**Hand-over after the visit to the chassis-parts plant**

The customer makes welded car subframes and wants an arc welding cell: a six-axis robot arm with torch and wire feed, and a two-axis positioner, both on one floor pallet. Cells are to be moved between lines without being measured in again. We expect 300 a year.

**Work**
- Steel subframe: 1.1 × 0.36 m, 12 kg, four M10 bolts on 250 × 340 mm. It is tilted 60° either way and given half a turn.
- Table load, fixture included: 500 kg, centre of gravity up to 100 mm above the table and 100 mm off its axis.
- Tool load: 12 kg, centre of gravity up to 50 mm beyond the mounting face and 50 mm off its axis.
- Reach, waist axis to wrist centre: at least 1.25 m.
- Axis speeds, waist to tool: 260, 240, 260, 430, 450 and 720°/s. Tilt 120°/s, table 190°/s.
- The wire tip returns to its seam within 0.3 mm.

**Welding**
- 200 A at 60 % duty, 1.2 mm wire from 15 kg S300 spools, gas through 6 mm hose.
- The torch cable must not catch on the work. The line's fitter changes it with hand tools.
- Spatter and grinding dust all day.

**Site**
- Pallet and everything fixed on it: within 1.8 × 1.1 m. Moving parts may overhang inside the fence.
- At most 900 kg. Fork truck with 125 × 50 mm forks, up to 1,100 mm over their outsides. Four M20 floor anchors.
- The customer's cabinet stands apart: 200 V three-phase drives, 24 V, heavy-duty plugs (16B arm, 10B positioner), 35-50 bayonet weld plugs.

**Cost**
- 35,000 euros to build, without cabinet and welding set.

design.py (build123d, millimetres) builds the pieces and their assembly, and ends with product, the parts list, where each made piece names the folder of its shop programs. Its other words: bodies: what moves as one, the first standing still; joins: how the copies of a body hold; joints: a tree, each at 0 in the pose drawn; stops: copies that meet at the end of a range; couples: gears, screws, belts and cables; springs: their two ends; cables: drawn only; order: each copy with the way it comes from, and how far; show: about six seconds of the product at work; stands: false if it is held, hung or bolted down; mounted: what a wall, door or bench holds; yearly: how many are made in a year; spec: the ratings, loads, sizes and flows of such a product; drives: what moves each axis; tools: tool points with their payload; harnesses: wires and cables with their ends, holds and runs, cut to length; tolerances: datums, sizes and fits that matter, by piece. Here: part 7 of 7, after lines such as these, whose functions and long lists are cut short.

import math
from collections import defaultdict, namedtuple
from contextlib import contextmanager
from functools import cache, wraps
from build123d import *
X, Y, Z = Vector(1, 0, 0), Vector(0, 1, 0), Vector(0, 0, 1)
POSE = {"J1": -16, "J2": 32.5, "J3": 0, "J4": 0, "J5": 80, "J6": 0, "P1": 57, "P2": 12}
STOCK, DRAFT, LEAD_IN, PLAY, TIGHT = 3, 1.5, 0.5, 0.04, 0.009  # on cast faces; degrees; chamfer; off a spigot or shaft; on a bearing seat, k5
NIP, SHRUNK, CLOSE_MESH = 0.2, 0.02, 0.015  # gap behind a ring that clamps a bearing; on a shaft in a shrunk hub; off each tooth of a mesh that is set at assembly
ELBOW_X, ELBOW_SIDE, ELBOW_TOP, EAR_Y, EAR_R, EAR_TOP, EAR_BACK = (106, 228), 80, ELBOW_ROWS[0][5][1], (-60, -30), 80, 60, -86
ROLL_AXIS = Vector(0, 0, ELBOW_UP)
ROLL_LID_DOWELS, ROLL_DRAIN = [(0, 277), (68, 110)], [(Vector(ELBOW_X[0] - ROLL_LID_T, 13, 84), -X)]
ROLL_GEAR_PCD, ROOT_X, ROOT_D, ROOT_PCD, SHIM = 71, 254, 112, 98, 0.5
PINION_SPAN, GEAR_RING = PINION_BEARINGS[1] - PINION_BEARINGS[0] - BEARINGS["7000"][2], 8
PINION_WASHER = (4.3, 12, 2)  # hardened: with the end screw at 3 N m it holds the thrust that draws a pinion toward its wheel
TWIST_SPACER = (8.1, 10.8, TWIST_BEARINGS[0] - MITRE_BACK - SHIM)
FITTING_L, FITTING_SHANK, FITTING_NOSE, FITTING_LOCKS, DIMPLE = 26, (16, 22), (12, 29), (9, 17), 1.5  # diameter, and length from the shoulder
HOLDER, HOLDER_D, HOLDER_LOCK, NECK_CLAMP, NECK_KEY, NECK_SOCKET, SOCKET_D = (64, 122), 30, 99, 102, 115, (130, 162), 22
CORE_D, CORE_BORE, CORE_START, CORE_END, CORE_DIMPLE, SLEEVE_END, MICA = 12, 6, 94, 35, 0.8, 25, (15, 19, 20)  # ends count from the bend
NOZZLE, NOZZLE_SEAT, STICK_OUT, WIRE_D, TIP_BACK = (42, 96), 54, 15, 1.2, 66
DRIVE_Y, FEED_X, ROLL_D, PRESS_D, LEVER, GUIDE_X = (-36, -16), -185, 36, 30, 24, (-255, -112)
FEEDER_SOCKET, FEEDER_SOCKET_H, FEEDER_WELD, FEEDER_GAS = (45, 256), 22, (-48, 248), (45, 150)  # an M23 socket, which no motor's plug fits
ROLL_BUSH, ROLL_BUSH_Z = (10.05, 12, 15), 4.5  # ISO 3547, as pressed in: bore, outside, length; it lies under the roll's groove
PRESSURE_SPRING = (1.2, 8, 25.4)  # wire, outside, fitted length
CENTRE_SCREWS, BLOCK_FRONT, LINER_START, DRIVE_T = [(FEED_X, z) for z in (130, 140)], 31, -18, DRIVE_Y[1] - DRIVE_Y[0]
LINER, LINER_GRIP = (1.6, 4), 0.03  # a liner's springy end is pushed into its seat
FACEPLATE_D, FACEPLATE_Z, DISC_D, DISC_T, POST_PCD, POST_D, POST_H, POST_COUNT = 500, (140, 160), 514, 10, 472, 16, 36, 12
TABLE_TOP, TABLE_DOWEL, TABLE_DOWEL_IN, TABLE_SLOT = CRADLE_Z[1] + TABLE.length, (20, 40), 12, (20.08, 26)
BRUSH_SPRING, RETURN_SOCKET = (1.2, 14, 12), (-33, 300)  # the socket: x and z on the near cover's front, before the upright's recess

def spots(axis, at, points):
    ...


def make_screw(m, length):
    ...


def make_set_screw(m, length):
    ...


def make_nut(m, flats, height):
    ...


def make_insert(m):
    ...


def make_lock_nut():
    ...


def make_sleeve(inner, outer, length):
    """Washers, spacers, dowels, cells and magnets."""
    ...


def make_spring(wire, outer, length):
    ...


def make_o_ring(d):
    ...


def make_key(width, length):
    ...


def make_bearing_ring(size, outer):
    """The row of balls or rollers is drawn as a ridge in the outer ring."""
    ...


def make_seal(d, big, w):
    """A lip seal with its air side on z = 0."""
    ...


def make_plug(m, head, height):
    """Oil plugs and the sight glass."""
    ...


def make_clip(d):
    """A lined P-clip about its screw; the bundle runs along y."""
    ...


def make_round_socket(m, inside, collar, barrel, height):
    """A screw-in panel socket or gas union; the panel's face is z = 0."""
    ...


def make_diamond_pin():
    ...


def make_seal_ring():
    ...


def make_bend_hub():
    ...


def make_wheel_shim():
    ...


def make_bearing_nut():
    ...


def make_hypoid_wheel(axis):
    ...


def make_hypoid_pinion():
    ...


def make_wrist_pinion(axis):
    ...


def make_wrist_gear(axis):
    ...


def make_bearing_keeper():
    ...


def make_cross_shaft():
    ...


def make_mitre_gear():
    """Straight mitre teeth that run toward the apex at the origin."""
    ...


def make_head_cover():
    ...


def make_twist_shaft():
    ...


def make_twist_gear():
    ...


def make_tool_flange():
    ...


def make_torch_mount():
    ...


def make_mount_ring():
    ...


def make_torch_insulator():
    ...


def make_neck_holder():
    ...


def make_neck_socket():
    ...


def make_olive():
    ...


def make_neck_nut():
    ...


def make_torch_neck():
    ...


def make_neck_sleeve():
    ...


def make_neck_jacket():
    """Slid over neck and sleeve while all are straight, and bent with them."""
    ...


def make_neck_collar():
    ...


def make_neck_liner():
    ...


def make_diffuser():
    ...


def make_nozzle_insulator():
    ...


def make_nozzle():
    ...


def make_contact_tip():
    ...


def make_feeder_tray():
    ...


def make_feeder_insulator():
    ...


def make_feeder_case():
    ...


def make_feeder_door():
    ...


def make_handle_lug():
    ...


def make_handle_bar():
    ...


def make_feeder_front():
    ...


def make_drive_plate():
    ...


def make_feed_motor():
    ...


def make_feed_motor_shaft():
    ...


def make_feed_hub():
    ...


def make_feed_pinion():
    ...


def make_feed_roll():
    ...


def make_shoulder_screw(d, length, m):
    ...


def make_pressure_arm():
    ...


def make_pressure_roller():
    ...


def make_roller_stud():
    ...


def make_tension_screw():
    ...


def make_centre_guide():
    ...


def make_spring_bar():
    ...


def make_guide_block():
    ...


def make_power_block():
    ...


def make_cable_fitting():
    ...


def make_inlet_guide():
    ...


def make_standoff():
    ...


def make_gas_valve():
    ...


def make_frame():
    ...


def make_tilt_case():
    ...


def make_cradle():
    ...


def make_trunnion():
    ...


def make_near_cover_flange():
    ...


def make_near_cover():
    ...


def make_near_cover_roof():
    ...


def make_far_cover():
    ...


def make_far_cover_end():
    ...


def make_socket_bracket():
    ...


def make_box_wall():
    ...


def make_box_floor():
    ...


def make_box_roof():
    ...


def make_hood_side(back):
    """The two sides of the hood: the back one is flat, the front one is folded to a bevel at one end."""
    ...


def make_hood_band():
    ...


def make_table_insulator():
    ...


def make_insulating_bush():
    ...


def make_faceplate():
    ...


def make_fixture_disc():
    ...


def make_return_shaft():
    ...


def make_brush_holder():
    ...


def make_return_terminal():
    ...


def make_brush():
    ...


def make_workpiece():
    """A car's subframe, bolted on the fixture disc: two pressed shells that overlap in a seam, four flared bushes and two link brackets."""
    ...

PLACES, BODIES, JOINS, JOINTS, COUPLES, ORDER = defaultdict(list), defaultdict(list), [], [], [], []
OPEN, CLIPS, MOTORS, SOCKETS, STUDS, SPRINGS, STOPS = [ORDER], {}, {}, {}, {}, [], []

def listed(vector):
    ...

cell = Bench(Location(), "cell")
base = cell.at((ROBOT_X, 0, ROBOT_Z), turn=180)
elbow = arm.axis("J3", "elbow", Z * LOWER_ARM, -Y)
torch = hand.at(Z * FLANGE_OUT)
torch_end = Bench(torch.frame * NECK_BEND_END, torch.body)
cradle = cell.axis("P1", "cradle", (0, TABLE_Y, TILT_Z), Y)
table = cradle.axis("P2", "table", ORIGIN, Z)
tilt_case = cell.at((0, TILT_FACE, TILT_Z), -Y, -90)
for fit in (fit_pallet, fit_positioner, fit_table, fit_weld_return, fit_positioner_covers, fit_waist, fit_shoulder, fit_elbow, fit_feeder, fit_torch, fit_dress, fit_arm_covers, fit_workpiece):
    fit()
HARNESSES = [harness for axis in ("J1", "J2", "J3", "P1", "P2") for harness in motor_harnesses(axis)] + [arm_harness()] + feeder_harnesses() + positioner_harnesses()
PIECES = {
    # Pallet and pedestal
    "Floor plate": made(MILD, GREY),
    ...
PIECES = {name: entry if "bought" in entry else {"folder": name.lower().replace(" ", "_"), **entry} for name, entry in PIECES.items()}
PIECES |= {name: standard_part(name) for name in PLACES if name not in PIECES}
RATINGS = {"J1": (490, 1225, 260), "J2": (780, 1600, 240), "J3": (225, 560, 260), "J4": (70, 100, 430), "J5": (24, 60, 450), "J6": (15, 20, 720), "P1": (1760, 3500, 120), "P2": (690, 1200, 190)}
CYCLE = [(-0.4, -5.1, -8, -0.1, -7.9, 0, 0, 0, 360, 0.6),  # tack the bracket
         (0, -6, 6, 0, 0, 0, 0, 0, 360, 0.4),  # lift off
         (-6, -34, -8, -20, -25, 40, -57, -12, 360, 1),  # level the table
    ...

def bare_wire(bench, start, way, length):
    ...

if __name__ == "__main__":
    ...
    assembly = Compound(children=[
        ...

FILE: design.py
        *[place * make_head_cover() for place in PLACES["Head cover"]],  # Head cover
        *[place * make_seal_ring() for place in PLACES["Seal ring"]],  # Seal ring
        *[place * make_bend_hub() for place in PLACES["Bend hub"]],  # Bend hub
        *[place * make_tool_flange() for place in PLACES["Tool flange"]],  # Tool flange
        *[place * make_cross_shaft() for place in PLACES["Cross shaft"]],  # Cross shaft
        *[place * make_wrist_pinion("J5") for place in PLACES["J5 wrist pinion"]],  # J5 wrist pinion
        *[place * make_wrist_pinion("J6") for place in PLACES["J6 wrist pinion"]],  # J6 wrist pinion
        *[place * make_wrist_gear("J5") for place in PLACES["J5 wrist gear"]],  # J5 wrist gear
        *[place * make_wrist_gear("J6") for place in PLACES["J6 wrist gear"]],  # J6 wrist gear
        *[place * make_twist_shaft() for place in PLACES["Twist shaft"]],  # Twist shaft
        *[place * make_twist_gear() for place in PLACES["Twist gear"]],  # Twist gear
        *[place * make_sleeve(22, 26 - PLAY, PINION_SPAN) for place in PLACES["Pinion spacer"]],  # Pinion spacer
        *[place * make_sleeve(10.1, 14.5, PINION_SPAN) for place in PLACES["Pinion sleeve"]],  # Pinion sleeve
        *[place * make_sleeve(10.05, 14, GEAR_RING) for place in PLACES["Gear ring"]],  # Gear ring
        *[place * make_sleeve(*PINION_WASHER) for place in PLACES["Pinion washer"]],  # Pinion washer
        *[place * make_sleeve(*TWIST_SPACER) for place in PLACES["Twist spacer"]],  # Twist spacer
        *[place * make_bearing_keeper() for place in PLACES["Bearing keeper"]],  # Bearing keeper
        *[place * make_bearing_nut() for place in PLACES["Bearing nut"]],  # Bearing nut
        *[place * make_wheel_shim() for place in PLACES["J5 wheel shim"]],  # J5 wheel shim
        *[place * make_sleeve(10.1, 16, SHIM) for place in PLACES["J6 wheel shim"]],  # J6 wheel shim
        *[place * make_sleeve(19.1, 25.9, SHIM) for place in PLACES["Pinion shim"]],  # Pinion shim
        *[place * make_sleeve(8.1, 11, SHIM) for place in PLACES["Mitre shim"]],  # Mitre shim
        *[place * make_lock_nut() for place in PLACES["Lock nut"]],  # Lock nut
        *[place * make_hypoid_pinion() for place in PLACES["J5 hypoid pinion"]],  # J5 hypoid pinion
        *[place * make_hypoid_wheel("J5") for place in PLACES["J5 hypoid wheel"]],  # J5 hypoid wheel
        *[place * make_hypoid_pinion() for place in PLACES["J6 hypoid pinion"]],  # J6 hypoid pinion
        *[place * make_hypoid_wheel("J6") for place in PLACES["J6 hypoid wheel"]],  # J6 hypoid wheel
        *[place * make_mitre_gear() for place in PLACES["Mitre gear"]],  # Mitre gear
        *[place * make_plug(10, 13, 4) for place in PLACES["Oil plug"]],  # Oil plug
        *[place * make_torch_mount() for place in PLACES["Torch mount"]],  # Torch mount
        *[place * make_mount_ring() for place in PLACES["Mount ring"]],  # Mount ring
        *[place * make_torch_insulator() for place in PLACES["Torch insulator"]],  # Torch insulator
        *[place * make_neck_holder() for place in PLACES["Neck holder"]],  # Neck holder
        *[place * make_neck_socket() for place in PLACES["Neck socket"]],  # Neck socket
        *[place * make_olive() for place in PLACES["Neck olive"]],  # Neck olive
        *[place * make_neck_nut() for place in PLACES["Neck nut"]],  # Neck nut
        *[place * make_neck_liner() for place in PLACES["Neck liner"]],  # Neck liner

        *[place * make_torch_neck() for place in PLACES["Torch neck"]],  # Torch neck
        *[place * make_neck_sleeve() for place in PLACES["Neck sleeve"]],  # Neck sleeve
        *[place * make_neck_jacket() for place in PLACES["Neck jacket"]],  # Neck jacket
        *[place * make_neck_collar() for place in PLACES["Neck collar"]],  # Neck collar
        *[place * make_sleeve(*MICA) for place in PLACES["Mica tube"]],  # Mica tube
        *[place * make_diffuser() for place in PLACES["Gas diffuser"]],  # Gas diffuser
        *[place * make_nozzle_insulator() for place in PLACES["Nozzle insulator"]],  # Nozzle insulator
        *[place * make_nozzle() for place in PLACES["Gas nozzle"]],  # Gas nozzle
        *[place * make_contact_tip() for place in PLACES["Contact tip"]],  # Contact tip
        *[place * make_feeder_tray() for place in PLACES["Feeder tray"]],  # Feeder tray
        *[place * make_feeder_insulator() for place in PLACES["Feeder insulator"]],  # Feeder insulator
        *[place * make_feeder_case() for place in PLACES["Feeder case"]],  # Feeder case
        *[place * make_feeder_door() for place in PLACES["Feeder door"]],  # Feeder door
        *[place * make_handle_lug() for place in PLACES["Handle lug"]],  # Handle lug
        *[place * make_handle_bar() for place in PLACES["Handle bar"]],  # Handle bar
        *[place * make_feeder_front() for place in PLACES["Feeder front"]],  # Feeder front
        *[place * make_drive_plate() for place in PLACES["Drive plate"]],  # Drive plate
        *[place * make_feed_hub() for place in PLACES["Feed hub"]],  # Feed hub
        *[place * make_feed_pinion() for place in PLACES["Feed pinion"]],  # Feed pinion
        *[place * make_feed_roll() for place in PLACES["Feed roll"]],  # Feed roll
        *[place * make_pressure_arm() for place in PLACES["Pressure arm"]],  # Pressure arm
        *[place * make_spring_bar() for place in PLACES["Spring bar"]],  # Spring bar
        *[place * make_spring(*PRESSURE_SPRING) for place in PLACES["Pressure spring"]],  # Pressure spring
        *[place * make_guide_block() for place in PLACES["Guide block"]],  # Guide block
        *[place * make_centre_guide() for place in PLACES["Centre guide"]],  # Centre guide
        *[place * make_power_block() for place in PLACES["Power block"]],  # Power block
        *[place * make_cable_fitting() for place in PLACES["Cable fitting"]],  # Cable fitting
        *[place * make_sleeve(LINER[0], LINER[1] + LINER_GRIP, BLOCK_FRONT + FITTING_L - LINER_START) for place in PLACES["Cable liner"]],  # Cable liner
        *[place * make_tension_screw() for place in PLACES["Tension screw"]],  # Tension screw
        *[place * make_inlet_guide() for place in PLACES["Inlet guide"]],  # Inlet guide
        *[place * make_sleeve(29.6, 35, 24) for place in PLACES["Pin boot"]],  # Pin boot
        *[place * make_round_socket(20, 20, 28, 23, FEEDER_SOCKET_H) for place in PLACES["Feeder socket"]],  # Feeder socket
        *[place * make_feed_motor() for place in PLACES["Feed motor"]],  # Feed motor
        *[place * make_feed_motor_shaft() for place in PLACES["Feed motor shaft"]],  # Feed motor shaft
        *[place * make_shoulder_screw(10, 20, 8) for place in PLACES["Roll stud"]],  # Roll stud
        *[place * make_sleeve(ROLL_BUSH[0], ROLL_BUSH[1] + SHRUNK, ROLL_BUSH[2]) for place in PLACES["Roll bush"]],  # Roll bush
        *[place * make_shoulder_screw(6, 12, 5) for place in PLACES["Arm pivot"]],  # Arm pivot
        *[place * make_pressure_roller() for place in PLACES["Pressure roller"]],  # Pressure roller
        *[place * make_roller_stud() for place in PLACES["Roller stud"]],  # Roller stud
        *[place * make_standoff() for place in PLACES["Door standoff"]],  # Door standoff
        *[place * make_gas_valve() for place in PLACES["Gas valve"]],  # Gas valve
        *[place * make_frame() for place in PLACES["Positioner frame"]],  # Positioner frame
        *[place * make_tilt_case() for place in PLACES["Tilt case"]],  # Tilt case
        *[place * make_cradle() for place in PLACES["Cradle"]],  # Cradle
        *[place * make_trunnion() for place in PLACES["Trunnion"]],  # Trunnion
        *[place * make_near_cover_flange() for place in PLACES["Near cover flange"]],  # Near cover flange
        *[place * make_near_cover() for place in PLACES["Near cover"]],  # Near cover
        *[place * make_near_cover_roof() for place in PLACES["Near cover roof"]],  # Near cover roof
        *[place * make_far_cover() for place in PLACES["Far cover"]],  # Far cover
        *[place * make_far_cover_end() for place in PLACES["Far cover end"]],  # Far cover end
        *[place * make_hood_band() for place in PLACES["Hood band"]],  # Hood band
        *[place * make_hood_side(True) for place in PLACES["Hood back"]],  # Hood back
        *[place * make_hood_side(False) for place in PLACES["Hood front"]],  # Hood front
        *[place * make_socket_bracket() for place in PLACES["Socket bracket"]],  # Socket bracket
        *[place * make_box_wall() for place in PLACES["Box wall"]],  # Box wall
        *[place * make_box_floor() for place in PLACES["Box floor"]],  # Box floor
        *[place * make_box_roof() for place in PLACES["Box roof"]],  # Box roof
        *[place * make_table_insulator() for place in PLACES["Table insulator"]],  # Table insulator
        *[place * make_sleeve(0, TABLE_DOWEL[0] + SHRUNK, TABLE_DOWEL[1]) for place in PLACES["Table dowel"]],  # Table dowel
        *[place * make_insulating_bush() for place in PLACES["Insulating bush"]],  # Insulating bush
        *[place * make_faceplate() for place in PLACES["Faceplate"]],  # Faceplate
        *[place * make_sleeve(9, POST_D, POST_H) for place in PLACES["Fixture post"]],  # Fixture post
        *[place * make_fixture_disc() for place in PLACES["Fixture disc"]],  # Fixture disc
        *[place * make_return_shaft() for place in PLACES["Return shaft"]],  # Return shaft
        *[place * make_brush_holder() for place in PLACES["Brush holder"]],  # Brush holder
        *[place * make_spring(*BRUSH_SPRING) for place in PLACES["Brush spring"]],  # Brush spring
        *[place * make_brush() for place in PLACES["Return brush"]],  # Return brush
        *[place * make_return_terminal() for place in PLACES["Return terminal"]],  # Return terminal
        *[place * make_workpiece() for place in PLACES["Workpiece"]],  # Workpiece
        *[place * make_insert(4) for place in PLACES["Insert M4"]],  # Insert M4
        *[place * make_insert(6) for place in PLACES["Insert M6"]],  # Insert M6
        *[place * make_nut(6, 10, 5.2) for place in PLACES["Nut M6"]],  # Nut M6
        *[place * make_nut(20, 30, 18) for place in PLACES["Nut M20"]],  # Nut M20
        *[place * make_sleeve(10.5, 20, 2) for place in PLACES["Washer M10"]],  # Washer M10
        *[place * make_sleeve(10.5, 28, 4) for place in PLACES["Thick washer M10"]],  # Thick washer M10
        *[place * make_sleeve(4.3, 12, 1) for place in PLACES["Large washer M4"]],  # Large washer M4
        *[place * make_sleeve(21, 37, 3) for place in PLACES["Washer M20"]],  # Washer M20
        *[place * make_sleeve(17, 30, 3) for place in PLACES["Washer M16"]],  # Washer M16
        *[place * make_diamond_pin() for place in PLACES["Diamond pin"]],  # Diamond pin
        *[place * make_nut(5, 8, 4.7) for place in PLACES["Nut M5"]],  # Nut M5
        *[place * make_sleeve(13, 24, 2.5) for place in PLACES["Washer M12"]],  # Washer M12
        *[place * make_set_screw(10, 8) for place in PLACES["Taper plug"]],  # Taper plug
        *[place * make_o_ring(9.5) for place in PLACES["O-ring 9.5"]],  # O-ring 9.5
        *[place * make_o_ring(12) for place in PLACES["O-ring 12"]],  # O-ring 12
        *[place * make_bearing_ring("688", False) for place in PLACES["Bearing 688 inner ring"]],  # Bearing 688 inner ring
        *[place * make_bearing_ring("688", True) for place in PLACES["Bearing 688 outer ring"]],  # Bearing 688 outer ring
        *[place * make_bearing_ring("696", False) for place in PLACES["Bearing 696 inner ring"]],  # Bearing 696 inner ring
        *[place * make_bearing_ring("696", True) for place in PLACES["Bearing 696 outer ring"]],  # Bearing 696 outer ring
        *[place * make_bearing_ring("698", False) for place in PLACES["Bearing 698 inner ring"]],  # Bearing 698 inner ring
        *[place * make_bearing_ring("698", True) for place in PLACES["Bearing 698 outer ring"]],  # Bearing 698 outer ring
        *[place * make_bearing_ring("6003", False) for place in PLACES["Bearing 6003 inner ring"]],  # Bearing 6003 inner ring
        *[place * make_bearing_ring("6003", True) for place in PLACES["Bearing 6003 outer ring"]],  # Bearing 6003 outer ring
        *[place * make_bearing_ring("RA6008", False) for place in PLACES["Bearing RA6008 inner ring"]],  # Bearing RA6008 inner ring
        *[place * make_bearing_ring("RA6008", True) for place in PLACES["Bearing RA6008 outer ring"]],  # Bearing RA6008 outer ring
        *[place * make_bearing_ring("6014", False) for place in PLACES["Bearing 6014 inner ring"]],  # Bearing 6014 inner ring
        *[place * make_bearing_ring("6014", True) for place in PLACES["Bearing 6014 outer ring"]],  # Bearing 6014 outer ring
        *[place * make_bearing_ring("6205", False) for place in PLACES["Bearing 6205 inner ring"]],  # Bearing 6205 inner ring
        *[place * make_bearing_ring("6205", True) for place in PLACES["Bearing 6205 outer ring"]],  # Bearing 6205 outer ring
        *[place * make_bearing_ring("6816", False) for place in PLACES["Bearing 6816 inner ring"]],  # Bearing 6816 inner ring
        *[place * make_bearing_ring("6816", True) for place in PLACES["Bearing 6816 outer ring"]],  # Bearing 6816 outer ring
        *[place * make_bearing_ring("6900", False) for place in PLACES["Bearing 6900 inner ring"]],  # Bearing 6900 inner ring
        *[place * make_bearing_ring("6900", True) for place in PLACES["Bearing 6900 outer ring"]],  # Bearing 6900 outer ring
        *[place * make_bearing_ring("7000", False) for place in PLACES["Bearing 7000 inner ring"]],  # Bearing 7000 inner ring
        *[place * make_bearing_ring("7000", True) for place in PLACES["Bearing 7000 outer ring"]],  # Bearing 7000 outer ring
        *[place * make_clip(6) for place in PLACES["Cable clip 6"]],  # Cable clip 6
        *[place * make_clip(8) for place in PLACES["Cable clip 8"]],  # Cable clip 8
        *[place * make_clip(10) for place in PLACES["Cable clip 10"]],  # Cable clip 10
        *[place * make_clip(20) for place in PLACES["Cable clip 20"]],  # Cable clip 20
        *[place * make_sleeve(0, 3, 10) for place in PLACES["Dowel 3x10"]],  # Dowel 3x10
        *[place * make_sleeve(0, 4, 10) for place in PLACES["Dowel 4x10"]],  # Dowel 4x10
        *[place * make_sleeve(0, 4, 16) for place in PLACES["Dowel 4x16"]],  # Dowel 4x16
        *[place * make_sleeve(0, 5, 10) for place in PLACES["Dowel 5x10"]],  # Dowel 5x10
        *[place * make_sleeve(0, 5, 16) for place in PLACES["Dowel 5x16"]],  # Dowel 5x16
        *[place * make_sleeve(0, 5, 20) for place in PLACES["Dowel 5x20"]],  # Dowel 5x20
        *[place * make_sleeve(0, 10, 30) for place in PLACES["Dowel 10x30"]],  # Dowel 10x30
        *[place * make_key(2, 12) for place in PLACES["Key 2x12"]],  # Key 2x12
        *[place * make_key(3, 10) for place in PLACES["Key 3x10"]],  # Key 3x10
        *[place * make_key(5, 12) for place in PLACES["Key 5x12"]],  # Key 5x12
        *[place * make_key(5, 16) for place in PLACES["Key 5x16"]],  # Key 5x16
        *[place * make_key(6, 20) for place in PLACES["Key 6x20"]],  # Key 6x20
        *[place * make_screw(3, 6) for place in PLACES["Screw M3x6"]],  # Screw M3x6
        *[place * make_screw(3, 8) for place in PLACES["Screw M3x8"]],  # Screw M3x8
        *[place * make_screw(3, 10) for place in PLACES["Screw M3x10"]],  # Screw M3x10
        *[place * make_screw(3, 12) for place in PLACES["Screw M3x12"]],  # Screw M3x12
        *[place * make_screw(3, 16) for place in PLACES["Screw M3x16"]],  # Screw M3x16
        *[place * make_screw(3, 20) for place in PLACES["Screw M3x20"]],  # Screw M3x20
        *[place * make_screw(3, 25) for place in PLACES["Screw M3x25"]],  # Screw M3x25
        *[place * make_screw(4, 8) for place in PLACES["Screw M4x8"]],  # Screw M4x8
        *[place * make_screw(4, 10) for place in PLACES["Screw M4x10"]],  # Screw M4x10
        *[place * make_screw(4, 12) for place in PLACES["Screw M4x12"]],  # Screw M4x12
        *[place * make_screw(4, 16) for place in PLACES["Screw M4x16"]],  # Screw M4x16
        *[place * make_screw(4, 25) for place in PLACES["Screw M4x25"]],  # Screw M4x25
        *[place * make_screw(4, 35) for place in PLACES["Screw M4x35"]],  # Screw M4x35
        *[place * make_screw(4, 40) for place in PLACES["Screw M4x40"]],  # Screw M4x40
        *[place * make_screw(4, 45) for place in PLACES["Screw M4x45"]],  # Screw M4x45
        *[place * make_screw(4, 50) for place in PLACES["Screw M4x50"]],  # Screw M4x50
        *[place * make_screw(5, 8) for place in PLACES["Screw M5x8"]],  # Screw M5x8
        *[place * make_screw(5, 12) for place in PLACES["Screw M5x12"]],  # Screw M5x12
        *[place * make_screw(5, 16) for place in PLACES["Screw M5x16"]],  # Screw M5x16
        *[place * make_screw(5, 20) for place in PLACES["Screw M5x20"]],  # Screw M5x20
        *[place * make_screw(5, 25) for place in PLACES["Screw M5x25"]],  # Screw M5x25
        *[place * make_screw(5, 30) for place in PLACES["Screw M5x30"]],  # Screw M5x30
        *[place * make_screw(5, 70) for place in PLACES["Screw M5x70"]],  # Screw M5x70
        *[place * make_screw(6, 10) for place in PLACES["Screw M6x10"]],  # Screw M6x10
        *[place * make_screw(6, 12) for place in PLACES["Screw M6x12"]],  # Screw M6x12
        *[place * make_screw(6, 16) for place in PLACES["Screw M6x16"]],  # Screw M6x16
        *[place * make_screw(6, 20) for place in PLACES["Screw M6x20"]],  # Screw M6x20
        *[place * make_screw(6, 25) for place in PLACES["Screw M6x25"]],  # Screw M6x25
        *[place * make_screw(6, 30) for place in PLACES["Screw M6x30"]],  # Screw M6x30
        *[place * make_screw(6, 60) for place in PLACES["Screw M6x60"]],  # Screw M6x60
        *[place * make_screw(8, 12) for place in PLACES["Screw M8x12"]],  # Screw M8x12
        *[place * make_screw(8, 16) for place in PLACES["Screw M8x16"]],  # Screw M8x16
        *[place * make_screw(8, 25) for place in PLACES["Screw M8x25"]],  # Screw M8x25
        *[place * make_screw(8, 30) for place in PLACES["Screw M8x30"]],  # Screw M8x30
        *[place * make_screw(8, 45) for place in PLACES["Screw M8x45"]],  # Screw M8x45
        *[place * make_screw(8, 50) for place in PLACES["Screw M8x50"]],  # Screw M8x50
        *[place * make_screw(10, 16) for place in PLACES["Screw M10x16"]],  # Screw M10x16
        *[place * make_screw(10, 35) for place in PLACES["Screw M10x35"]],  # Screw M10x35
        *[place * make_screw(10, 40) for place in PLACES["Screw M10x40"]],  # Screw M10x40
        *[place * make_screw(10, 45) for place in PLACES["Screw M10x45"]],  # Screw M10x45
        *[place * make_screw(10, 60) for place in PLACES["Screw M10x60"]],  # Screw M10x60
        *[place * make_screw(12, 40) for place in PLACES["Screw M12x40"]],  # Screw M12x40
        *[place * make_screw(12, 80) for place in PLACES["Screw M12x80"]],  # Screw M12x80
        *[place * make_screw(12, 90) for place in PLACES["Screw M12x90"]],  # Screw M12x90
        *[place * make_screw(16, 40) for place in PLACES["Screw M16x40"]],  # Screw M16x40
        *[place * make_screw(16, 45) for place in PLACES["Screw M16x45"]],  # Screw M16x45
        *[place * make_screw(20, 80) for place in PLACES["Screw M20x80"]],  # Screw M20x80
        *[place * make_set_screw(4, 5) for place in PLACES["Set screw M4x5"]],  # Set screw M4x5
        *[place * make_set_screw(4, 8) for place in PLACES["Set screw M4x8"]],  # Set screw M4x8
        *[place * make_set_screw(5, 6) for place in PLACES["Set screw M5x6"]],  # Set screw M5x6
        *[place * make_set_screw(5, 8) for place in PLACES["Set screw M5x8"]],  # Set screw M5x8
        *[place * make_set_screw(6, 8) for place in PLACES["Set screw M6x8"]],  # Set screw M6x8
        *[place * make_set_screw(6, 10) for place in PLACES["Set screw M6x10"]],  # Set screw M6x10
        *[place * make_seal(15, 26, 7) for place in PLACES["Shaft seal 15x26x7"]],  # Shaft seal 15x26x7
        *[place * make_seal(22, 35, 7) for place in PLACES["Shaft seal 22x35x7"]],  # Shaft seal 22x35x7
        *[place * make_seal(45, 62, 8) for place in PLACES["Shaft seal 45x62x8"]],  # Shaft seal 45x62x8
        *[place * make_seal(50, 58, 4) for place in PLACES["Shaft seal 50x58x4"]],  # Shaft seal 50x58x4
        *[place * make_seal(60, 80, 8) for place in PLACES["Shaft seal 60x80x8"]],  # Shaft seal 60x80x8
        *[place * make_seal(65, 75, 5) for place in PLACES["Shaft seal 65x75x5"]],  # Shaft seal 65x75x5
        *[place * make_seal(85, 100, 9) for place in PLACES["Shaft seal 85x100x9"]],  # Shaft seal 85x100x9
    ])

product = {
    "name": "Arc welding robot with two-axis positioner",
    "yearly": 300,
    "pieces": PIECES,
    "bodies": dict(BODIES),
    "joins": JOINS,  # also, flanges of oil and grease rooms are laid in liquid gasket, and screws and plugs in sealing thread locker
    "joints": JOINTS,
    "stops": STOPS,
    "springs": SPRINGS,
    "couples": COUPLES,  # the J6 pinion shaft also turns 11 degrees for each of J5, which the controller allows for
    "order": ORDER,
    "harnesses": HARNESSES,
    "drives": [{"joint": axis, "by": MOTORS[axis]["by"], "rated": rated, "peak": peak, "speed": speed, "brake": True, **({"with": "J5"} if axis == "J6" else {})} for axis, (rated, peak, speed) in RATINGS.items()]
    + [{"joint": "wire feed", "by": MOTORS["wire feed"]["by"], "rated": 2.5, "peak": 6, "speed": 1440}],
    "tools": [{"on": "Tool flange-1", "at": torch.point(), "payload_kg": 12}, {"on": "Faceplate-1", "at": table.point(Z * FACEPLATE_Z[1]), "payload_kg": 500}],
    # The dowel holes of the roll drive are reamed in the set-up of the bearing seats, and held close
    "tolerances": {name: {"features": [{"at": listed(hole), "size": "H7", "position": 0.03} for hole in spots(X, ELBOW_X[0] + inward, ROLL_LID_DOWELS)]} for name, inward in (("Elbow housing", 4), ("Roll lid", -4))},
    "mounted": ["Floor plate-1"],
    "stands": False,
    # The welding wire, where it runs bare: between the feeder's guides, and out of the contact tip.
    # From the spool case's coupling to the feeder's inlet it needs a conduit, whose length and supports are still to be worked out
    "cables": [bare_wire(elbow, ROLL_AXIS + X * (GUIDE_X[0] + 17), X, GUIDE_X[1] - GUIDE_X[0] - 35), bare_wire(torch_end, Z * (NOZZLE[1] - 2), Z, STICK_OUT + 2)],
    "show": [{"move": dict(zip([*POSE, "wire feed"], angles)), "seconds": seconds} for *angles, seconds in CYCLE],
    "spec": {"grams": 768000, "volts": 200, "flows": [{"of": "argon", "bar": 0.2, "in": torch.point((3, 0, HOLDER[0] - FITTING_L + 2)), "out": torch_end.point((5, 0, NOZZLE[1] - 2)), "bore": 1.5}]},
}
